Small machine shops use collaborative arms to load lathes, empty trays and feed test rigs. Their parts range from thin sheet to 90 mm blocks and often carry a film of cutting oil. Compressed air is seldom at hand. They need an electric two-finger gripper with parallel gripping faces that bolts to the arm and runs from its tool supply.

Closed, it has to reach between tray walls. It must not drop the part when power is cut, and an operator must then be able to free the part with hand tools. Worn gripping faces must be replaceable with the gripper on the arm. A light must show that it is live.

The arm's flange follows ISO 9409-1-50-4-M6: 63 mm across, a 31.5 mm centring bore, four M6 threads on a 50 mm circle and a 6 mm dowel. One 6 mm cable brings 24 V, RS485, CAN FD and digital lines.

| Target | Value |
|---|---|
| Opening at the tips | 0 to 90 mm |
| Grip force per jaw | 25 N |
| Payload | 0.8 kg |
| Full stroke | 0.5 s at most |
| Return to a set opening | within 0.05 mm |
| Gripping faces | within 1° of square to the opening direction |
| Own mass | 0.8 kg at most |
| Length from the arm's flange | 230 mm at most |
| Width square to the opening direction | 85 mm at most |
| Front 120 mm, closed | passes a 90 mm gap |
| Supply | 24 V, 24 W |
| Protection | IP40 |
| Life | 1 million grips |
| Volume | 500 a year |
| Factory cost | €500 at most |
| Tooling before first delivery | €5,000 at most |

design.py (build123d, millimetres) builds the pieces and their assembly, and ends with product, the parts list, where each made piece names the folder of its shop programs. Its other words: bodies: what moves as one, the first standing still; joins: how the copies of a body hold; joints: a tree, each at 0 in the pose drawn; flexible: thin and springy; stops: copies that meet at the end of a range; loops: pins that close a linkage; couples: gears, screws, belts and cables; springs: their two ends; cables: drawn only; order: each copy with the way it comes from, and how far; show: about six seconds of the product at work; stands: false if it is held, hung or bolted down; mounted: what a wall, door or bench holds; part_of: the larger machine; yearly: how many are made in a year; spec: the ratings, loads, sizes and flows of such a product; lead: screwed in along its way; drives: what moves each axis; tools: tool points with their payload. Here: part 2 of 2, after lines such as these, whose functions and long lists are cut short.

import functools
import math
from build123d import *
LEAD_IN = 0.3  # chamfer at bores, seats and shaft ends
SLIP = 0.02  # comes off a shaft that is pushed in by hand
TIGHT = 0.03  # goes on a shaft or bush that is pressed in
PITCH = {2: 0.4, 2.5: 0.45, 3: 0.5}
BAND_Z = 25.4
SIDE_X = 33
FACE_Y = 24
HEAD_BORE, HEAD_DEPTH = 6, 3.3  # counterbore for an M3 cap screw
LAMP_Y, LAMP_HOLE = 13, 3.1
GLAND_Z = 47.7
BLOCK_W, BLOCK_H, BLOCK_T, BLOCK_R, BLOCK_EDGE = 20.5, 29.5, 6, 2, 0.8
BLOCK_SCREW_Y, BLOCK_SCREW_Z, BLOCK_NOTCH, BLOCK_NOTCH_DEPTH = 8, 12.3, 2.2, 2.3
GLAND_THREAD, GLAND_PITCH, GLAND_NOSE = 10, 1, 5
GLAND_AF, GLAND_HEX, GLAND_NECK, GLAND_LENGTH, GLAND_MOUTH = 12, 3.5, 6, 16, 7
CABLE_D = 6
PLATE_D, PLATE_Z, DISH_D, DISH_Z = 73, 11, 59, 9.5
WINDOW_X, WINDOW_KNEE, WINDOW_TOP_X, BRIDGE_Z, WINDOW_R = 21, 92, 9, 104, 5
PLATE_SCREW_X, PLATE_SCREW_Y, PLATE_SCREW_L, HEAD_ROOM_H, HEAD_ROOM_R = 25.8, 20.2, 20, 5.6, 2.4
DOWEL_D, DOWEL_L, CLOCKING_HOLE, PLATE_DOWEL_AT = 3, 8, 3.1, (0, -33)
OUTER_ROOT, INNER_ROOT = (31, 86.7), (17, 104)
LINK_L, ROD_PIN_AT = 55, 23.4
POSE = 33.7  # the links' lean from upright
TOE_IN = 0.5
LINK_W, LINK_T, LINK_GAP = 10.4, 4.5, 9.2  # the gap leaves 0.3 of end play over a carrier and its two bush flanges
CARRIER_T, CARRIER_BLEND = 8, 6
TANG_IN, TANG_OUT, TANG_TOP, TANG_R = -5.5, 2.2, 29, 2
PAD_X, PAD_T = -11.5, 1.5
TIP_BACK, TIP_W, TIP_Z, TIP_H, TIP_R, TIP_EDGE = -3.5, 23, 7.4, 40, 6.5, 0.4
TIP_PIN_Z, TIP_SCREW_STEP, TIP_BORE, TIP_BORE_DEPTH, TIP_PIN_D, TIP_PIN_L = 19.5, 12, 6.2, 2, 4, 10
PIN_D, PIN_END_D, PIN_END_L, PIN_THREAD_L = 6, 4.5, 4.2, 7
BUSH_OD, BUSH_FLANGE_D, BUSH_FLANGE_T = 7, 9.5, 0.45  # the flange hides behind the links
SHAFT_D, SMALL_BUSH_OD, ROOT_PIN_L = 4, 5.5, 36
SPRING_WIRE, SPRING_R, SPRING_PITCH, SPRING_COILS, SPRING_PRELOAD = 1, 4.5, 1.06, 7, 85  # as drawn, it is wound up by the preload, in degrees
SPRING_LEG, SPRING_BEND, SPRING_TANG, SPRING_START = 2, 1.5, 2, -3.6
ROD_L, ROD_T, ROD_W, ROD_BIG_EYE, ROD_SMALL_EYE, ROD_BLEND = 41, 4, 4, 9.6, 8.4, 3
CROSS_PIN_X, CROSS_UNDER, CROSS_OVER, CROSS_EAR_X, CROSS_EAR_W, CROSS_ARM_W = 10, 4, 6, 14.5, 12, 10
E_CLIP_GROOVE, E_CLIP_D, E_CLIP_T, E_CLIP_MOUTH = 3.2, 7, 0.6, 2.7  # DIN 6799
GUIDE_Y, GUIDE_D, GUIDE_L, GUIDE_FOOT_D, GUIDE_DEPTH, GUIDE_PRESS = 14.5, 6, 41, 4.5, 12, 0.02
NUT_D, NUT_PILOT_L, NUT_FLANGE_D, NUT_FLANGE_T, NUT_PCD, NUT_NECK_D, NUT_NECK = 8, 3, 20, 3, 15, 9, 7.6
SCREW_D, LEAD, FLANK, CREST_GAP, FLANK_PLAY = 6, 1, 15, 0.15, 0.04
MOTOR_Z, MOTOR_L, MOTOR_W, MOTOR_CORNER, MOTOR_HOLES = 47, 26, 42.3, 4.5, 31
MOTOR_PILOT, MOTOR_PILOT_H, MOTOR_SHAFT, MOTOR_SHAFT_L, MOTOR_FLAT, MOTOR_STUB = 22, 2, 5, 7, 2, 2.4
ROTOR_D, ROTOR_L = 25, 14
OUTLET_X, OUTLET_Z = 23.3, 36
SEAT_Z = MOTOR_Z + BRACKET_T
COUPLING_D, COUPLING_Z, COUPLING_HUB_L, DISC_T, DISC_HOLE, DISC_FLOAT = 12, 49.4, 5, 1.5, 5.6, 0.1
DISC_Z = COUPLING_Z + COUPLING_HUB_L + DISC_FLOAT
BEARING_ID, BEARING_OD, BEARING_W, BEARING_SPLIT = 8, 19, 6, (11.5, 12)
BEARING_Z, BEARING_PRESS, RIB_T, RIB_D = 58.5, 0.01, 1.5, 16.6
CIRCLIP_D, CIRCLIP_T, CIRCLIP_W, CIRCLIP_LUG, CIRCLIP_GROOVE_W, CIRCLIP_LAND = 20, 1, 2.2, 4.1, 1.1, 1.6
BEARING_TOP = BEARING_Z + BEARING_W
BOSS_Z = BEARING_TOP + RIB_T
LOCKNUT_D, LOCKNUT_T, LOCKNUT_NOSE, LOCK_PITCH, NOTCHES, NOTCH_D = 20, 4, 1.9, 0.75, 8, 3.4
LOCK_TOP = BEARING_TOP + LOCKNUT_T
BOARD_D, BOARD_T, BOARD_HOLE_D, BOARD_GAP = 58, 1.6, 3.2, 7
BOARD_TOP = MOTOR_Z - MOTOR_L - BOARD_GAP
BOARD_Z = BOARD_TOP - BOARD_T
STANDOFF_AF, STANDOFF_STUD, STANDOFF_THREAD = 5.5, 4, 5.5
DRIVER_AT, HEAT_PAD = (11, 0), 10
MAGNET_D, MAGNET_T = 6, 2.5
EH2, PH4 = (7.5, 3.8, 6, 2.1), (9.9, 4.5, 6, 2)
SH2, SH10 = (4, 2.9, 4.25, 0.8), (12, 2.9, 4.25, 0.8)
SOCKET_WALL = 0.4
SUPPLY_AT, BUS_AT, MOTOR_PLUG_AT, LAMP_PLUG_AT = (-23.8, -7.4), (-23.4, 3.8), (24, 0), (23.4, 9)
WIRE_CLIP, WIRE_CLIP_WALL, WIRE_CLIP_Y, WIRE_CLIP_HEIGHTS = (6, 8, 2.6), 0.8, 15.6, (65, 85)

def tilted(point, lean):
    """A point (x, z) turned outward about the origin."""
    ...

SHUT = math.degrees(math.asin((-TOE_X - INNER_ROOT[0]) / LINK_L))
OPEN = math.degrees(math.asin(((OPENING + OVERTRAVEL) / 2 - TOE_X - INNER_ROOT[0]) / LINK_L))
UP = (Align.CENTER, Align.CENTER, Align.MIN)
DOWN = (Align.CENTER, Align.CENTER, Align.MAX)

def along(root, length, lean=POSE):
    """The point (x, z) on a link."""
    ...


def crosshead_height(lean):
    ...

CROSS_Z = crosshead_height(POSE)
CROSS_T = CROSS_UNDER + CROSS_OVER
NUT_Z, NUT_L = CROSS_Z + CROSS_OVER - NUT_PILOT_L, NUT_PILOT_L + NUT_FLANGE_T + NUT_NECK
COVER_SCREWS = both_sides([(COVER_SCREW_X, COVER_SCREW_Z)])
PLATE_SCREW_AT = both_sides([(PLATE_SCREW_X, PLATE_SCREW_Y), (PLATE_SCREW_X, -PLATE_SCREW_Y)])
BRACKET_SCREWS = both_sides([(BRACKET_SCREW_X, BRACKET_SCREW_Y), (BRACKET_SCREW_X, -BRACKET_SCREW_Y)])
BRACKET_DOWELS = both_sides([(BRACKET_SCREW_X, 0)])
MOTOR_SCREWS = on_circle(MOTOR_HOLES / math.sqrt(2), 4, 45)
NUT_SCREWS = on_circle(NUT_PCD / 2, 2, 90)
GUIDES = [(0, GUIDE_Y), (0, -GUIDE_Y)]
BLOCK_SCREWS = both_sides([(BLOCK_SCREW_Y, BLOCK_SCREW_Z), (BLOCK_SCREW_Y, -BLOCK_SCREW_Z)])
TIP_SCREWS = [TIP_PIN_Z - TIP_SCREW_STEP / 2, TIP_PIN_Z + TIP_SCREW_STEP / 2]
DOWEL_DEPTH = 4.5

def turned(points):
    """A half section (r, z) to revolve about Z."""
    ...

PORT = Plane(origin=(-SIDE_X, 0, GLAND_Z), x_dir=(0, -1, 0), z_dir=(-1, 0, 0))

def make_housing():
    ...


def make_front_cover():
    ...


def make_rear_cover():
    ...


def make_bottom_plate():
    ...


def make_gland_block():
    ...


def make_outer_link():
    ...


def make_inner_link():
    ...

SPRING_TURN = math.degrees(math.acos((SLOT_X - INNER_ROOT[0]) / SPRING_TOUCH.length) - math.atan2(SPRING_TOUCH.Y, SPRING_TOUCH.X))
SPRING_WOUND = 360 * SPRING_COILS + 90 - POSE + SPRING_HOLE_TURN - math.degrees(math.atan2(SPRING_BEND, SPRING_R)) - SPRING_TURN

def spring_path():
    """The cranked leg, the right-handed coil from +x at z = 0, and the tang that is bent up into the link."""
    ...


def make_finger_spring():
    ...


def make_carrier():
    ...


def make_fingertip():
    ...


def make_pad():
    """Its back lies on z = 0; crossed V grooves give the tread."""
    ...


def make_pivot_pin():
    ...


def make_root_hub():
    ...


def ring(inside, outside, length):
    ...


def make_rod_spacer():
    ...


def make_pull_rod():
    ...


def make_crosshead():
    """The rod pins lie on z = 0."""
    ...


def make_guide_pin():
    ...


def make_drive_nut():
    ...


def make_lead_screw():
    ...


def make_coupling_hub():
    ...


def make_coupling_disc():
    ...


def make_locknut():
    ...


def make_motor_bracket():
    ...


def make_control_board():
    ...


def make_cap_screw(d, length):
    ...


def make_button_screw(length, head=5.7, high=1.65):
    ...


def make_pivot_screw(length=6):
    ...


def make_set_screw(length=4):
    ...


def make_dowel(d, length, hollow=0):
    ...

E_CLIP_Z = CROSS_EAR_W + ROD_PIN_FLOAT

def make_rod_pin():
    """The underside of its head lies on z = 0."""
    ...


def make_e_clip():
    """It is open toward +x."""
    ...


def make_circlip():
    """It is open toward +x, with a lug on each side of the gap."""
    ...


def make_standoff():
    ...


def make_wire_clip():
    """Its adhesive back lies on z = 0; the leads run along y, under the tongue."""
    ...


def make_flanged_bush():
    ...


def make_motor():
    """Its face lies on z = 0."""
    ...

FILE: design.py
def make_rotor():
    with BuildPart() as rotor:
        with Locations((0, 0, MOTOR_SHAFT_L)):
            Cylinder((MOTOR_SHAFT - SLIP) / 2, MOTOR_SHAFT_L + MOTOR_L + MOTOR_STUB, align=DOWN)
        chamfer(rotor.edges().group_by(Axis.Z)[-1], LEAD_IN)
        with Locations((0, -MOTOR_FLAT, MOTOR_PILOT_H + 1)):
            Box(MOTOR_SHAFT, 1, MOTOR_SHAFT_L, align=(Align.CENTER, Align.MAX, Align.MIN), mode=Mode.SUBTRACT)
        with Locations((0, 0, -MOTOR_L / 2)):
            Cylinder(ROTOR_D / 2, ROTOR_L)
    return rotor.part


def make_disc(d, high):
    with BuildPart() as disc:
        Cylinder(d / 2, high, align=UP)
    return disc.part


def make_heat_pad():
    with BuildPart() as pad:
        Box(HEAT_PAD, HEAT_PAD, BOARD_Z - DISH_Z, align=UP)
    return pad.part


def hexagon_nut(low, high):
    with BuildPart() as nut:
        with BuildSketch(Plane.XY.offset(low)):
            RegularPolygon(GLAND_AF / 2, 6, major_radius=False, rotation=30)
        extrude(amount=high - low)
        r = GLAND_AF / 2
        revolve(turned([(0, low), (r - 0.2, low), (r + 1, low + 0.7), (r + 1, high - 0.7), (r - 0.2, high), (0, high)]), Axis.Z, mode=Mode.INTERSECT)
    return nut.part


def make_gland():
    with BuildPart() as gland:
        with Locations((0, 0, -GLAND_NOSE)):
            Cylinder(GLAND_THREAD / 2, GLAND_NOSE + GLAND_NECK, align=UP)
        add(hexagon_nut(0, GLAND_HEX))
        with Locations((0, 0, GLAND_NECK - 0.8)):
            Cylinder(GLAND_AF / 2 - 0.1, GLAND_LENGTH - GLAND_NECK + 0.8, align=UP)
        fillet(gland.edges().group_by(Axis.Z)[-1], 2.2)
        add(hexagon_nut(GLAND_NECK + 0.5, GLAND_LENGTH - 3))
        Hole(CABLE_D / 2 + 0.25)
        with Locations((0, 0, GLAND_LENGTH)):
            Hole(GLAND_MOUTH / 2, GLAND_LENGTH - GLAND_NECK)
    return gland.part


def make_lamp():
    with BuildPart() as lamp:
        Cylinder(1.5, 5.4, align=UP)
        fillet(lamp.edges().group_by(Axis.Z)[-1], 1.4)
        Cylinder(1.9, 1, align=DOWN)
    return lamp.part


def make_socket(size):
    wide, deep, high, _ = size
    with BuildPart() as socket:
        Box(wide, deep, high, align=UP)
        with Locations((0, 0, 1)):
            Box(wide - 2 * SOCKET_WALL, deep - 2 * SOCKET_WALL, high, align=UP, mode=Mode.SUBTRACT)
            with Locations((0, deep / 2)):
                Box(1.2, 4 * SOCKET_WALL, high, align=UP, mode=Mode.SUBTRACT)
    return socket.part


def make_plug(size):
    wide, deep, high, proud = size
    with BuildPart() as plug:
        with Locations((0, 0, 1)):
            Box(wide - 2 * SOCKET_WALL + TIGHT, deep - 2 * SOCKET_WALL + TIGHT, high - 1, align=UP)
            with Locations((0, deep / 2 - SOCKET_WALL)):
                Box(1, 2 * SOCKET_WALL, high - 1, align=UP)
        with Locations((0, 0, high)):
            Box(wide, deep - 2 * SOCKET_WALL, proud, align=UP)
    return plug.part


def pin_place(side, point, y=0, facing=1):
    """On a pivot, with the piece's z along +y or -y."""
    return Pos(side * point[0], y, point[1]) * Rot(-90 * facing, 0, 0)


def finger_place(side, point, lean=0):
    return Rot(0, 0, 0 if side > 0 else 180) * Pos(point[0], 0, point[1]) * Rot(0, lean, 0)


SIDES = (1, -1)
UPPER_PIN, ELBOW_PIN, ROD_PIN, CROSS_PIN = along(INNER_ROOT, LINK_L), along(OUTER_ROOT, LINK_L), along(OUTER_ROOT, ROD_PIN_AT), (CROSS_PIN_X, CROSS_Z)
ROD_LEAN = math.degrees(math.atan2(ROD_PIN[0] - CROSS_PIN_X, ROD_PIN[1] - CROSS_Z))
PIVOTS = (ROD_PIN, ELBOW_PIN, UPPER_PIN)
ON_BLOCK = PORT.location
CONNECTORS = {name: Pos(*at, BOARD_TOP) * Rot(0, 0, 90) for name, at in (("supply", SUPPLY_AT), ("bus", BUS_AT), ("motor", MOTOR_PLUG_AT), ("lamp", LAMP_PLUG_AT))}


def jaw_place(side):
    return finger_place(side, UPPER_PIN, -TOE_IN)


def spring_place(side):
    return finger_place(side, INNER_ROOT) * Plane.XZ.location * Pos(0, 0, SPRING_START) * Rot(0, 0, SPRING_TURN)


if __name__ == "__main__":
    flip, plate_y = Rot(180, 0, 0), (LINK_GAP + LINK_T) / 2
    outer_link, inner_link, carrier, fingertip, pad = make_outer_link(), make_inner_link(), make_carrier(), make_fingertip(), make_pad()
    pivot_pin, root_hub, rod_spacer, pull_rod, finger_spring = make_pivot_pin(), make_root_hub(), make_rod_spacer(), make_pull_rod(), make_finger_spring()
    pivot_screw, flanged_bush, tip_screw, tip_pin = make_pivot_screw(), make_flanged_bush(), make_button_screw(8), make_dowel(TIP_PIN_D, TIP_PIN_L, 1.8)
    rod_bush, small_bush, guide_bush = ring(PIN_D, BUSH_OD + TIGHT, ROD_T), ring(SHAFT_D, SMALL_BUSH_OD + TIGHT, ROD_T), ring(GUIDE_D, BUSH_OD + TIGHT, CROSS_T)
    root_pin, guide_pin, rod_pin, e_clip, dowel = make_dowel(SHAFT_D, ROOT_PIN_L), make_guide_pin(), make_rod_pin(), make_e_clip(), make_dowel(DOWEL_D, DOWEL_L)
    screw_m3x10, screw_m3x8, screw_m3x40, plate_screw = make_cap_screw(3, 10), make_cap_screw(3, 8), make_cap_screw(3, 40), make_cap_screw(3, PLATE_SCREW_L)
    screw_m25x8, screw_m2x8, board_screw = make_cap_screw(2.5, 8), make_cap_screw(2, 8), make_button_screw(6)
    standoff, wire_clip = make_standoff(), make_wire_clip()
    assembly = Compound(children=[
        make_housing(),  # Housing-1
        make_front_cover(),  # Front cover-1
        Rot(0, 0, 180) * make_rear_cover(),  # Rear cover-1
        *[pin_place(1, at, HEAD_DEPTH - FACE_Y, -1) * screw_m3x40 for at in COVER_SCREWS],  # Cover screw
        make_bottom_plate(),  # Bottom plate-1
        *[Pos(x, y, BAND_Z) * plate_screw for x, y in PLATE_SCREW_AT],  # Plate screw
        *[Pos(x, y, SEAT_Z + DOWEL_DEPTH - DOWEL_L) * dowel for x, y in BRACKET_DOWELS],  # Dowel
        Pos(*PLATE_DOWEL_AT, PLATE_Z + DOWEL_DEPTH - DOWEL_L) * dowel,  # Dowel-3
        ON_BLOCK * make_gland_block(),  # Gland block-1
        *[ON_BLOCK * Pos(x, y, BLOCK_T - BLOCK_NOTCH_DEPTH) * screw_m2x8 for x, y in BLOCK_SCREWS],  # Block screw
        ON_BLOCK * Pos(0, 0, BLOCK_T) * make_gland(),  # Gland-1
        ON_BLOCK * Pos(0, 0, BLOCK_T + GLAND_NECK) * ring(CABLE_D - 0.2, GLAND_MOUTH, GLAND_LENGTH - GLAND_NECK - 0.3),  # Gland seal-1
        Pos(0, LAMP_Y, BRIDGE_Z) * make_lamp(),  # Status lamp-1
        *[Plane(origin=(WINDOW_X, WIRE_CLIP_Y, z), x_dir=(0, -1, 0), z_dir=(-1, 0, 0)).location * wire_clip for z in WIRE_CLIP_HEIGHTS],  # Wire clip
        make_motor_bracket(),  # Motor bracket-1
        *[Pos(x, y, MOTOR_Z) * flip * screw_m3x10 for x, y in BRACKET_SCREWS],  # Bracket screw
        Pos(0, 0, MOTOR_Z) * make_motor(),  # Motor-1
        Pos(0, 0, MOTOR_Z) * make_rotor(),  # Rotor-1
        *[Pos(x, y, SEAT_Z) * screw_m3x8 for x, y in MOTOR_SCREWS],  # Motor screw
        Pos(0, 0, COUPLING_Z) * make_coupling_hub(),  # Coupling hub-1
        Pos(0, -MOTOR_FLAT - 4, COUPLING_Z + COUPLING_HUB_L / 2) * Rot(90, 0, 0) * make_set_screw(),  # Set screw-1
        Pos(0, 0, DISC_Z) * make_coupling_disc(),  # Coupling disc-1
        make_lead_screw(),  # Lead screw-1
        Pos(0, 0, BEARING_Z) * ring(BEARING_ID, BEARING_SPLIT[0], BEARING_W),  # Bearing inner ring-1
        Pos(0, 0, BEARING_Z) * ring(BEARING_SPLIT[1], BEARING_OD, BEARING_W),  # Bearing outer ring-1
        Pos(0, 0, BEARING_Z - CIRCLIP_T) * make_circlip(),  # Circlip-1
        Pos(0, 0, BEARING_TOP) * make_locknut(),  # Locknut-1
        *[Pos(x, y, BOSS_Z - GUIDE_DEPTH) * guide_pin for x, y in GUIDES],  # Guide pin
        Pos(0, 0, CROSS_Z) * make_crosshead(),  # Crosshead-1
        *[Pos(x, y, CROSS_Z - CROSS_UNDER) * guide_bush for x, y in GUIDES],  # Guide bush
        Pos(0, 0, NUT_Z) * make_drive_nut(),  # Drive nut-1
        *[Pos(x, y, CROSS_Z + CROSS_OVER + NUT_FLANGE_T) * screw_m25x8 for x, y in NUT_SCREWS],  # Nut screw
        *[pin_place(s, CROSS_PIN, -CROSS_EAR_W / 2) * rod_pin for s in SIDES],  # Rod pin
        *[pin_place(s, CROSS_PIN, E_CLIP_Z - CROSS_EAR_W / 2) * Rot(0, 0, 90) * e_clip for s in SIDES],  # Rod pin clip
        *[finger_place(s, CROSS_PIN, ROD_LEAN) * pull_rod for s in SIDES],  # Pull rod
        *[pin_place(s, CROSS_PIN, -ROD_T / 2) * small_bush for s in SIDES],  # Small bush
        Pos(0, 0, BRIDGE_Z + 0.5) * small_bush,  # Small bush-3
        *[pin_place(s, ROD_PIN, -ROD_T / 2) * rod_bush for s in SIDES],  # Rod bush
        *[pin_place(s, ROD_PIN, f * (ROD_T / 2 + 0.05), f) * rod_spacer for s in SIDES for f in SIDES],  # Rod spacer
        *[pin_place(s, at, -ROOT_PIN_L / 2) * root_pin for s in SIDES for at in (OUTER_ROOT, INNER_ROOT)],  # Root pin
        *[pin_place(s, at) * root_hub for s in SIDES for at in (OUTER_ROOT, INNER_ROOT)],  # Root hub
        *[spring_place(s) * finger_spring for s in SIDES],  # Finger spring
        *[Pos(0, f * plate_y, 0) * finger_place(s, OUTER_ROOT, POSE) * outer_link for s in SIDES for f in SIDES],  # Outer link
        *[Pos(0, f * plate_y, 0) * finger_place(s, INNER_ROOT, POSE) * inner_link for s in SIDES for f in SIDES],  # Inner link
        *[pin_place(s, at) * pivot_pin for s in SIDES for at in PIVOTS],  # Pivot pin
        *[pin_place(s, at, f * (LINK_GAP / 2 + LINK_T), f) * pivot_screw for s in SIDES for at in PIVOTS for f in SIDES],  # Pivot screw
        *[jaw_place(s) * carrier for s in SIDES],  # Carrier
        *[pin_place(s, at, f * CARRIER_T / 2, f) * flanged_bush for s in SIDES for at in (ELBOW_PIN, UPPER_PIN) for f in SIDES],  # Flanged bush
        *[jaw_place(s) * fingertip for s in SIDES],  # Fingertip
        *[jaw_place(s) * Plane(origin=(PAD_X + PAD_T, 0, 0), x_dir=(0, -1, 0), z_dir=(-1, 0, 0)).location * pad for s in SIDES],  # Pad
        *[jaw_place(s) * Location((PAD_X + PAD_T + TIP_BORE_DEPTH, 0, z), (0, -90, 0)) * tip_screw for s in SIDES for z in TIP_SCREWS],  # Tip screw
        *[jaw_place(s) * Location((TANG_OUT, 0, TIP_PIN_Z), (0, -90, 0)) * tip_pin for s in SIDES],  # Tip pin
        Pos(0, 0, MOTOR_Z - MOTOR_L - MOTOR_STUB - MAGNET_T) * make_disc(MAGNET_D, MAGNET_T),  # Encoder magnet-1
        Pos(0, 0, BOARD_Z) * make_control_board(),  # Control board-1
        *[Pos(x, y, BOARD_TOP) * standoff for x, y in MOTOR_SCREWS],  # Board spacer
        *[Pos(x, y, BOARD_Z) * flip * board_screw for x, y in MOTOR_SCREWS],  # Board screw
        Pos(*DRIVER_AT, DISH_Z) * make_heat_pad(),  # Heat pad-1
        CONNECTORS["supply"] * make_socket(EH2),  # Supply socket-1
        CONNECTORS["supply"] * make_plug(EH2),  # Supply plug-1
        CONNECTORS["bus"] * make_socket(SH10),  # Bus socket-1
        CONNECTORS["bus"] * make_plug(SH10),  # Bus plug-1
        CONNECTORS["motor"] * make_socket(PH4),  # Motor socket-1
        CONNECTORS["motor"] * make_plug(PH4),  # Motor plug-1
        CONNECTORS["lamp"] * make_socket(SH2),  # Lamp socket-1
        CONNECTORS["lamp"] * make_plug(SH2),  # Lamp plug-1
    ])


def copies(name, *numbers):
    return [f"{name}-{n}" for n in numbers]


def count(name, number):
    return copies(name, *range(1, number + 1))


def female(d, start, end, pitch=None):
    return {"male": False, "d": d, "pitch": pitch or PITCH[d], "from": list(start), "to": list(end)}


def male(d, start, end, pitch=None):
    return {**female(d, start, end, pitch), "male": True}


def made(name, material, finish, **more):
    return {name: {"folder": name.lower().replace(" ", "_"), "material": material, "finish": finish, **more}}


def finger(side):
    """Bodies, joins, joints, loops and order of assembly of one finger. Odd copies lie at the rear."""
    k, n = ("right", "left")[side < 0], side < 0
    one, two, three = 1 + n, (1 + 2 * n, 2 + 2 * n), (1 + 3 * n, 2 + 3 * n, 3 + 3 * n)
    screws, bushes = copies("Pivot screw", *range(1 + 6 * n, 7 + 6 * n)), copies("Flanged bush", *range(1 + 4 * n, 5 + 4 * n))
    outer, inner, hubs, spacers, roots, tip_screws = (copies(name, *two) for name in ("Outer link", "Inner link", "Root hub", "Rod spacer", "Root pin", "Tip screw"))
    pins = copies("Pivot pin", *three)
    carrier, tip, pad, tip_pin, rod, rod_bush, small_bush, rod_pin = (f"{name}-{one}" for name in ("Carrier", "Fingertip", "Pad", "Tip pin", "Pull rod", "Rod bush", "Small bush", "Rod pin"))
    spring, clip = f"Finger spring-{one}", f"Rod pin clip-{one}"
    leg, tang = (list((spring_place(side) * Pos(spring_path() @ end)).position) for end in (0, 1))
    toward = lambda way: [way * side * math.cos(math.radians(TOE_IN)), 0, way * math.sin(math.radians(TOE_IN))]  # square to the pad
    at, axis = lambda p: [side * p[0], 0, p[1]], [0, side, 0]
    swing, rod_leans = [SHUT - POSE, OPEN - POSE], [math.degrees(math.asin((along(OUTER_ROOT, ROD_PIN_AT, a)[0] - CROSS_PIN_X) / ROD_L)) - ROD_LEAN for a in (SHUT, OPEN)]
    front, rear = {"from": [0, -1, 0], "travel": 25}, {"from": [0, 1, 0], "travel": 25}
    return {
        "bodies": {
            f"{k} outer link": [*outer, hubs[0], *pins[:2], *screws[:4], *spacers],
            f"{k} inner link": [*inner, hubs[1], pins[2], *screws[4:]],
            f"{k} jaw": [carrier, *bushes, tip, pad, tip_pin, *tip_screws],
            f"{k} rod": [rod, rod_bush, small_bush],
        },
        # The root pins are a light push fit and the covers shut them in; with them and the rod pin out, a finger comes away whole
        "joins": [*([hubs[0], p, "press"] for p in outer), *([hubs[1], p, "press"] for p in inner), *([b, carrier, "press"] for b in bushes),
                  [rod_bush, rod, "press"], [small_bush, rod, "press"], [clip, rod_pin, "snap"], [tip_pin, carrier, "press"], [pad, tip, "glue"]],
        "joints": [
            {"name": f"{k} outer root", "type": "hinge", "on": "frame", "moves": f"{k} outer link", "at": at(OUTER_ROOT), "axis": axis, "range": swing},
            {"name": f"{k} inner root", "type": "hinge", "on": "frame", "moves": f"{k} inner link", "at": at(INNER_ROOT), "axis": axis, "range": swing},
            {"name": f"{k} elbow", "type": "hinge", "on": f"{k} outer link", "moves": f"{k} jaw", "at": at(ELBOW_PIN), "axis": axis, "range": [-swing[1], -swing[0]]},
            {"name": f"{k} rod", "type": "hinge", "on": "crosshead", "moves": f"{k} rod", "at": at(CROSS_PIN), "axis": axis, "range": rod_leans},
        ],
        "loops": [{"between": [f"{k} rod", f"{k} outer link"], "at": at(ROD_PIN), "axis": axis}, {"between": [f"{k} inner link", f"{k} jaw"], "at": at(UPPER_PIN), "axis": axis}],
        "springs": [{"copy": spring, "from": ["frame", leg], "to": [f"{k} inner link", tang]}],
        "build": [
            {"group": f"{k} carrier", "steps": [{"put": [carrier]}, {"put": bushes[0::2], **rear}, {"put": bushes[1::2], **front}, {"put": [tip_pin], "from": toward(1), "travel": 15}]},
            {"group": f"{k} rod", "steps": [{"put": [rod]}, {"put": [rod_bush, small_bush], **front}]},
            {"group": f"{k} finger", "steps": [
                {"put": [f"@{k} carrier"]}, {"put": pins[1:], **front}, {"put": [outer[0], inner[0]], **rear}, {"put": [*hubs, pins[0]], **front}, {"put": screws[0::2], **rear},
                {"put": [spacers[0], spring], **front}, {"put": [f"@{k} rod"], **front}, {"put": [spacers[1]], **front}, {"put": [outer[1], inner[1]], **front}, {"put": screws[1::2], **front}]},
            {"put": [f"@{k} finger"], "from": [side * math.sin(math.radians(ROD_LEAN)), 0, math.cos(math.radians(ROD_LEAN))], "travel": 50},
            {"put": roots, "from": [0, -1, 0], "travel": 45}, {"put": [rod_pin], "from": [0, -1, 0], "travel": 35}, {"put": [clip], "path": [[0, 0, 6], [0, 20, 0]]},
        ],
        "tips": [{"group": f"{k} tip", "steps": [{"put": [tip]}, {"put": [pad], "from": toward(-1), "travel": 10}]},
                 {"put": [f"@{k} tip"], "from": toward(-1), "travel": 15}, {"put": tip_screws, "from": toward(-1), "travel": 20}],
    }


def wire(d, colour, *points):
    return {"d": d, "finish": f"{colour} plastic", "through": [["frame", list(at), list(way)] for at, way in points]}


def plug_top(at, size, across=0):
    return (at[0], at[1] + across, BOARD_TOP + size[2] + size[3]), (0, 0, -1)


def gland_core(d, colour, y, z, end):
    """A core of the arm's cable, from the end of its jacket down beside the motor to its plug."""
    return wire(d, colour, ((-SIDE_X - 2, y, GLAND_Z + z), (1, 0, 0)), ((0.45 * z - 29.7, y, GLAND_Z - 4.7 + 0.3 * z), (0.5, 0, -1)), end)


def lamp_lead(colour, e):
    """Through both wire clips and the bracket's notch, and down beside the motor."""
    in_clips = [((WINDOW_X - WIRE_CLIP[2] / 2, WIRE_CLIP_Y + 1.2 + e, z + way * WIRE_CLIP[1] / 2), (0, 0, -1)) for z in reversed(WIRE_CLIP_HEIGHTS) for way in (1, -1)]
    in_notch = [((x - 0.6 * e, 18.05 + 0.6 * e, z), (0, 0, -1)) for x, z in ((20.2, SEAT_Z), (21.2, MOTOR_Z - 2))]
    return wire(0.7, colour, ((0, LAMP_Y + e, BRIDGE_Z - 1), (1, 0, -0.6)), ((12, 15.5 + e, 97), (1, 0.2, -0.8)), *in_clips, *in_notch, ((23.2, 14 + e, 31), (0, -0.4, -1)), plug_top(LAMP_PLUG_AT, SH2, e))


RIGHT, LEFT = finger(1), finger(-1)
STROKE = [crosshead_height(SHUT) - CROSS_Z, crosshead_height(OPEN) - CROSS_Z]
TURN_SHUT, TURN_OPEN = (-360 * travel / LEAD for travel in STROKE)
GRIP_NEWTONS, PAYLOAD_KG, STEEL_E = 25, 0.8, 206000
SPRING_RATE = STEEL_E * math.pi * SPRING_WIRE**4 / (64 * SPRING_R * SPRING_WOUND)  # N mm a degree
ROOT_TORQUE = GRIP_NEWTONS * LINK_L + SPRING_RATE * (SPRING_PRELOAD + POSE)
THRUST = 2 * ROOT_TORQUE * math.radians(1) / (crosshead_height(0.5) - crosshead_height(-0.5))  # on the nut
PAD_CENTRE = [at + off for at, off in zip(UPPER_PIN, tilted((PAD_X, TIP_Z + TIP_H / 2), -TOE_IN))]
ALUMINIUM, STRONG_ALUMINIUM, BLACK = "aluminium 6061-T6", "aluminium 7075-T6", "#303134 anodised aluminium"
MAGNESIUM, PAINTED = "magnesium AZ31", "dark grey paint"  # plasma-oxidised under the paint; threads and pin bores are masked
MOTOR = "closed-loop stepper motor NEMA 17, 42 x 26, 1.8 deg, 24 V, 1.2 A, 3.5 ohm, 4 mH, 0.22 N m, double shaft"
GLAND = "metal cable gland M10x1 for 4 to 6 mm"
ABOVE, BELOW = {"from": [0, 0, 1], "travel": 60}, {"from": [0, 0, -1], "travel": 60}
PLUGS = {"Supply": "JST EH 2-way", "Bus": "JST SH 10-way", "Motor": "JST PH 4-way", "Lamp": "JST SH 2-way"}
PLASTIC = {"material": "PA6", "finish": "white plastic"}
HARDENED = {"material": "bearing steel 100Cr6", "finish": "steel"}
LINED = {"material": "phosphor bronze", "finish": "steel"}

product = {
    "name": "Two-finger linkage gripper, 90 mm",
    "yearly": 500,
    "pieces": {
        **made("Housing", MAGNESIUM, PAINTED),
        **made("Front cover", MAGNESIUM, PAINTED),
        **made("Rear cover", MAGNESIUM, PAINTED),
        **made("Bottom plate", ALUMINIUM, BLACK),
        **made("Gland block", ALUMINIUM, BLACK),
        **made("Outer link", STRONG_ALUMINIUM, BLACK),
        **made("Inner link", STRONG_ALUMINIUM, BLACK),
        **made("Carrier", STRONG_ALUMINIUM, BLACK),
        **made("Fingertip", ALUMINIUM, BLACK),
        **made("Pad", "rubber NBR", "black rubber"),
        **made("Pivot pin", "alloy steel 42CrMo4", "blackened steel"),
        **made("Root hub", "phosphor bronze", "grey tin"),
        **made("Rod spacer", "free-cutting steel 11SMnPb30", "blackened steel"),
        **made("Pull rod", STRONG_ALUMINIUM, BLACK),
        **made("Crosshead", STRONG_ALUMINIUM, BLACK),
        **made("Drive nut", "phosphor bronze", "phosphor bronze"),
        **made("Finger spring", "spring steel", "blackened steel"),
        **made("Guide pin", "alloy steel 42CrMo4", "blackened steel"),
        **made("Lead screw", "stainless steel 303", "stainless steel", threads=[male(BEARING_ID, (0, 0, LOCK_TOP), (0, 0, BEARING_TOP), LOCK_PITCH)]),
        **made("Locknut", "free-cutting steel 11SMnPb30", "blackened steel", threads=[female(BEARING_ID, (0, 0, 0), (0, 0, LOCKNUT_T), LOCK_PITCH)]),
        **made("Coupling hub", "free-cutting steel 11SMnPb30", "blackened steel"),
        **made("Coupling disc", "acetal (POM)", "white plastic"),
        **made("Motor bracket", ALUMINIUM, "aluminium"),
        **made("Control board", "FR4", "green plastic"),
        "Motor": {"bought": MOTOR, "material": "mild steel S235", "finish": "dark grey paint", "grams": 120,
                  "threads": [female(3, (x, y, z), (x, y, z + way * 5)) for x, y in MOTOR_SCREWS for z, way in ((0, -1), (-MOTOR_L, 1))]},
        "Rotor": {"bought": MOTOR, "material": "steel C45", "finish": "steel", "grams": 35},
        "Bearing inner ring": {"bought": "BEARING 698"},
        "Bearing outer ring": {"bought": "BEARING 698"},
        "Circlip": {"bought": f"internal circlip DIN 472 {BEARING_OD} x {CIRCLIP_T}", "material": "spring steel", "finish": "blackened steel", "flexible": True},
        "Flanged bush": {"bought": "thin-wall flanged plain bush 6 x 7 x 4, PTFE-lined", **LINED},  # its flange is narrower than stock, and is ordered so
        "Rod bush": {"bought": "thin-wall plain bush 6 x 7 x 4, PTFE-lined", **LINED},
        "Small bush": {"bought": "plain bush 4 x 5.5 x 4, PTFE-lined", **LINED},
        "Guide bush": {"bought": "thin-wall plain bush 6 x 7 x 10, PTFE-lined", **LINED},
        "Root pin": {"bought": f"hardened and ground pin {SHAFT_D} h6 x {ROOT_PIN_L}, 60 HRC", **HARDENED},
        "Rod pin": {"bought": f"hardened and ground hinge pin with head and clip groove, {SHAFT_D} e7, grip {CROSS_EAR_W}, 60 HRC", **HARDENED},
        "Rod pin clip": {"bought": f"DIN6799 {E_CLIP_GROOVE}", "flexible": True},
        "Dowel": {"bought": f"ISO2338 {DOWEL_D}x{DOWEL_L}"},
        "Tip pin": {"bought": "coiled spring pin 4 x 10, ISO 8750", "material": "stainless steel 420", "finish": "stainless steel"},
        "Pivot screw": {"bought": "wafer-head socket screw M3x6, head 8 x 0.8", "material": "bolt steel 23MnB4", "finish": "blackened steel", "threads": [male(3, (0, 0, 0), (0, 0, -6))]},
        "Cover screw": {"bought": "ISO4762 M3x40", "finish": "blackened steel"},
        "Plate screw": {"bought": f"ISO4762 M3x{PLATE_SCREW_L}", "finish": "blackened steel"},
        "Bracket screw": {"bought": "ISO4762 M3x10"},
        "Motor screw": {"bought": "ISO4762 M3x8"},
        "Nut screw": {"bought": "ISO4762 M2.5x8"},
        "Board screw": {"bought": "ISO7380 M3x6"},
        "Block screw": {"bought": "ISO4762 M2x8", "finish": "blackened steel"},
        "Tip screw": {"bought": "ISO7380 M3x8", "finish": "blackened steel"},
        "Set screw": {"bought": "ISO4026 M3x4"},
        "Gland": {"bought": GLAND, "material": "brass C360", "finish": "chrome", "threads": [male(GLAND_THREAD, (0, 0, 0), (0, 0, -GLAND_NOSE), GLAND_PITCH)]},
        "Gland seal": {"bought": GLAND, "material": "rubber NBR", "finish": "black rubber"},
        "Status lamp": {"bought": "status LED 3 mm, green, 2 V 5 mA, with leads", "material": "acrylic", "finish": "white plastic"},
        "Encoder magnet": {"bought": f"MAGNET {MAGNET_D}x{MAGNET_T}"},  # magnetised across its diameter
        "Board spacer": {"bought": f"hexagon standoff M3 x {BOARD_GAP}, male and female", "material": "brass C360", "finish": "brass",
                         "threads": [male(3, (0, 0, BOARD_GAP), (0, 0, BOARD_GAP + STANDOFF_STUD)), female(3, (0, 0, 0), (0, 0, STANDOFF_THREAD))]},
        "Heat pad": {"bought": "self-adhesive thermal gap pad 10 x 10 x 3.5, 6 W/mK", "material": "silicone", "finish": "blue rubber"},
        "Wire clip": {"bought": "self-adhesive wire clip 6 x 8", **PLASTIC},
        **{f"{name} {half}": {"bought": f"{kind} {half}", **PLASTIC} for name, kind in PLUGS.items() for half in ("socket", "plug")},
    },
    "bodies": {
        "frame": ["Housing-1"],
        "screw": ["Rotor-1", "Coupling hub-1", "Set screw-1", "Coupling disc-1", "Lead screw-1", "Bearing inner ring-1", "Locknut-1", "Encoder magnet-1"],
        "crosshead": ["Crosshead-1", "Drive nut-1", *count("Guide bush", 2), *count("Nut screw", 2), *count("Rod pin", 2), *count("Rod pin clip", 2)],
        **RIGHT["bodies"], **LEFT["bodies"],
    },

    # Every screw, the set screw and the locknut go in with medium threadlocker; lead screw and root hubs run in plain lithium grease, without MoS2 or PTFE.
    "joins": [
        *RIGHT["joins"], *LEFT["joins"],
        *([c, "Motor bracket-1", "press"] for c in ("Bearing outer ring-1", *count("Guide pin", 2))), ["Circlip-1", "Motor bracket-1", "snap"],
        *([c, "Crosshead-1", "press"] for c in count("Guide bush", 2)),
        *([c, "Housing-1", "press"] for c in (*count("Dowel", 3), "Small bush-3")),
        ["Encoder magnet-1", "Rotor-1", "glue"], ["Status lamp-1", "Housing-1", "glue"], ["Heat pad-1", "Bottom plate-1", "glue"], *([c, "Housing-1", "glue"] for c in count("Wire clip", 2)),
        *([f"{name} socket-1", "Control board-1", "solder"] for name in PLUGS),
        *([f"{name} plug-1", f"{name} socket-1", "press"] for name in PLUGS),
    ],
    "joints": [
        {"name": "grip", "type": "hinge", "on": "frame", "moves": "screw", "at": [0, 0, BEARING_Z], "axis": [0, 0, 1], "range": [TURN_OPEN, TURN_SHUT]},
        {"name": "crosshead", "type": "slide", "on": "frame", "moves": "crosshead", "at": [0, 0, CROSS_Z], "axis": [0, 0, 1], "range": STROKE},
        *RIGHT["joints"], *LEFT["joints"],
    ],
    "loops": [*RIGHT["loops"], *LEFT["loops"]],
    "springs": [*RIGHT["springs"], *LEFT["springs"]],
    "couples": [{"follows": "crosshead", "drive": "grip", "ratio": -LEAD / 360, "between": ["Drive nut-1", "Lead screw-1"]}],
    "stops": [{"joint": "crosshead", "at": STROKE[0], "between": ["Pad-1", "Pad-2"]}, {"joint": "crosshead", "at": STROKE[1], "between": ["Drive nut-1", "Housing-1"]}],
    "drives": [{"joint": "grip", "by": ["Motor-1", "Rotor-1"], "rated": 0.18, "peak": 0.22, "speed": 14400, "brake": False}],
    "tools": [{"on": "Pad-1", "at": [PAD_CENTRE[0], 0, PAD_CENTRE[1]], "payload_kg": PAYLOAD_KG}],
    # Rails:   24 V, 1 A at most, from the arm through the red and black cores to J1 (3 A); 2 A fuse, reverse diode and surge clamp behind it.
    #          3.3 V, 0.6 A, from the step-down converter U2, for controller, transceivers, encoder and lamp.
    # Motor:   two windings of 1.2 A rms, 1.7 A peak, on the bridges U3 and U10 (3.6 A peak), four 0.25 mm2 leads to J3 (2 A a pin).
    #          With phase advance it still gives 0.05 N m at 2400 rpm, where the free stroke takes 0.02.
    #          The controller scales the current by the opening: the jaws move 4 times as far as the nut when shut, and 1.7 times when open.
    # Encoder: U11 on the control board, 3.3 V, 15 mA, on the controller's SPI. The turns are stored as the supply falls; after a release by hand the gripper homes on its open stop.
    # Lamp:    3.3 V, 5 mA, switched by Q1, two leads to J4.
    # Arm:     RS485 (yellow pair), CAN FD (green pair).
    # There is no brake and no stop button: the arm's stop circuit cuts the 24 V, and the self-locking lead screw then holds the jaws.
    "cables": [
        wire(CABLE_D, "black", ((-SIDE_X - BLOCK_T - GLAND_LENGTH, 0, GLAND_Z), (1, 0, 0)), ((-SIDE_X - 2, 0, GLAND_Z), (1, 0, 0))),
        gland_core(1.3, "red", -1.8, 0.8, plug_top(SUPPLY_AT, EH2, 1.25)),
        gland_core(1.3, "black", -1.8, -0.8, plug_top(SUPPLY_AT, EH2, -1.25)),
        gland_core(1.2, "yellow", 0, 1.5, plug_top(BUS_AT, SH10, -4)),
        gland_core(1.2, "green", 0, -1.5, plug_top(BUS_AT, SH10, -2)),
        gland_core(1.2, "white", 1.7, 0.8, plug_top(BUS_AT, SH10, 0.5)),
        gland_core(1.2, "blue", 1.7, -0.8, plug_top(BUS_AT, SH10, 3.5)),
        *(wire(1.2, colour, ((OUTLET_X, 0.7 * y, OUTLET_Z), (0, 0, -1)), ((OUTLET_X + 2, y, OUTLET_Z - 7), (0, 0, -1)), plug_top(MOTOR_PLUG_AT, PH4, y)) for colour, y in (("black", -3), ("green", -1), ("red", 1), ("blue", 3))),
        lamp_lead("red", 0.5), lamp_lead("black", -0.5),
    ],
    "order": [
        {"put": ["Housing-1"]},
        {"put": count("Dowel", 3), **BELOW}, {"put": ["Small bush-3"], **ABOVE}, {"put": ["Status lamp-1"], "path": [[0, 0, -8], [0, 30, 0]]}, {"put": count("Wire clip", 2), "path": [[-3, 0, 0], [0, 15, 0]]},
        {"group": "crosshead", "steps": [{"put": ["Crosshead-1"]}, {"put": count("Guide bush", 2), **ABOVE}]},
        {"group": "motor", "steps": [
            {"put": ["Motor-1", "Rotor-1"]}, {"put": ["Coupling hub-1"], **ABOVE}, {"put": ["Set screw-1"], "from": [0, -1, 0], "travel": 30}, {"put": ["Coupling disc-1"], **ABOVE},
            {"put": ["Encoder magnet-1"], **BELOW}, {"put": count("Board spacer", 4), **BELOW}]},
        {"group": "drive", "steps": [
            {"put": ["Motor bracket-1"]}, {"put": count("Guide pin", 2), **ABOVE},
            {"put": ["Bearing outer ring-1", "Bearing inner ring-1"], **BELOW}, {"put": ["Circlip-1"], **BELOW}, {"put": ["Lead screw-1"], "from": [0, 0, -1], "travel": 70}, {"put": ["Locknut-1"], **ABOVE},
            {"put": ["@motor"], **BELOW}, {"put": count("Motor screw", 4), **ABOVE},
            {"put": ["@crosshead"], **ABOVE}, {"put": ["Drive nut-1"], "from": [0, 0, 1], "travel": 30, "lead": LEAD, "at": [0, 0, 0]}, {"put": count("Nut screw", 2), **ABOVE}]},
        {"put": ["@drive"], "from": [0, 0, -1], "travel": 115}, {"put": count("Bracket screw", 4), "from": [0, 0, -1], "travel": 70},
        *RIGHT["build"], *LEFT["build"],
        {"group": "controller", "steps": [{"put": ["Control board-1"]}, {"put": [f"{name} socket-1" for name in PLUGS], **ABOVE}]},
        {"put": ["@controller"], **BELOW}, {"put": count("Board screw", 4), **BELOW},
        # The cable comes with its gland, block and plugs on. The board is fast before any plug goes in, through the open windows beside the motor
        {"group": "cable", "steps": [{"put": ["Gland block-1"]}, {"put": ["Gland-1", "Gland seal-1"], "from": [-1, 0, 0], "travel": 20}]},
        {"put": ["@cable"], "from": [-1, 0, 0], "travel": 20}, {"put": count("Block screw", 4), "from": [-1, 0, 0], "travel": 20},
        {"put": ["Supply plug-1", "Motor plug-1"], "path": [[0, 0, 13.8], [0, -35, 0]]}, {"put": ["Bus plug-1", "Lamp plug-1"], "path": [[0, 0, 13.8], [0, 35, 0]]},
        # To mount the gripper, the covers and plate screws come out, the plate is bolted to the wrist, and these last steps are done again
        {"group": "bottom", "steps": [{"put": ["Bottom plate-1"]}, {"put": ["Heat pad-1"], **ABOVE}]}, {"put": ["@bottom"], **BELOW},
        *({"put": copies("Plate screw", *pair), "path": [[0, 0, PLATE_SCREW_L + 0.5], [0, way * 15, 0]]} for pair, way in (((1, 2), 1), ((3, 4), -1))),
        {"put": ["Rear cover-1"], "from": [0, 1, 0], "travel": 30}, {"put": ["Front cover-1"], "from": [0, -1, 0], "travel": 30}, {"put": count("Cover screw", 2), "from": [0, -1, 0], "travel": 50},
        *RIGHT["tips"], *LEFT["tips"],
    ],
    "show": [{"move": {"grip": TURN_OPEN}, "seconds": 0.8}, {"move": {"grip": TURN_SHUT}, "seconds": 1.6}, {"light": True, "seconds": 0.6}, {"move": {"grip": TURN_OPEN}, "seconds": 1.2},
             {"move": {"grip": TURN_SHUT / 2}, "seconds": 1}, {"move": {"grip": 0}, "seconds": 0.8}],
    "stands": False,
    "mounted": ["Bottom plate-1"],
    "part_of": "collaborative robot arm",
    "spec": {
        "grams": 800, "volts": 24, "watts": 24, "ip": 40, "mates": [["Bottom plate-1", "PCD 50"]],
        "work": [{"drive": "grip", "by": "motor", "out": "crosshead", "travel": STROKE[1] - STROKE[0], "newtons": round(THRUST), "rated": 180}],
        "loads": [{"on": pad, "newtons": GRIP_NEWTONS, "way": [side, 0, 0], "at": [side * PAD_CENTRE[0], 0, PAD_CENTRE[1]]} for side, pad in zip(SIDES, count("Pad", 2))],
    },
}
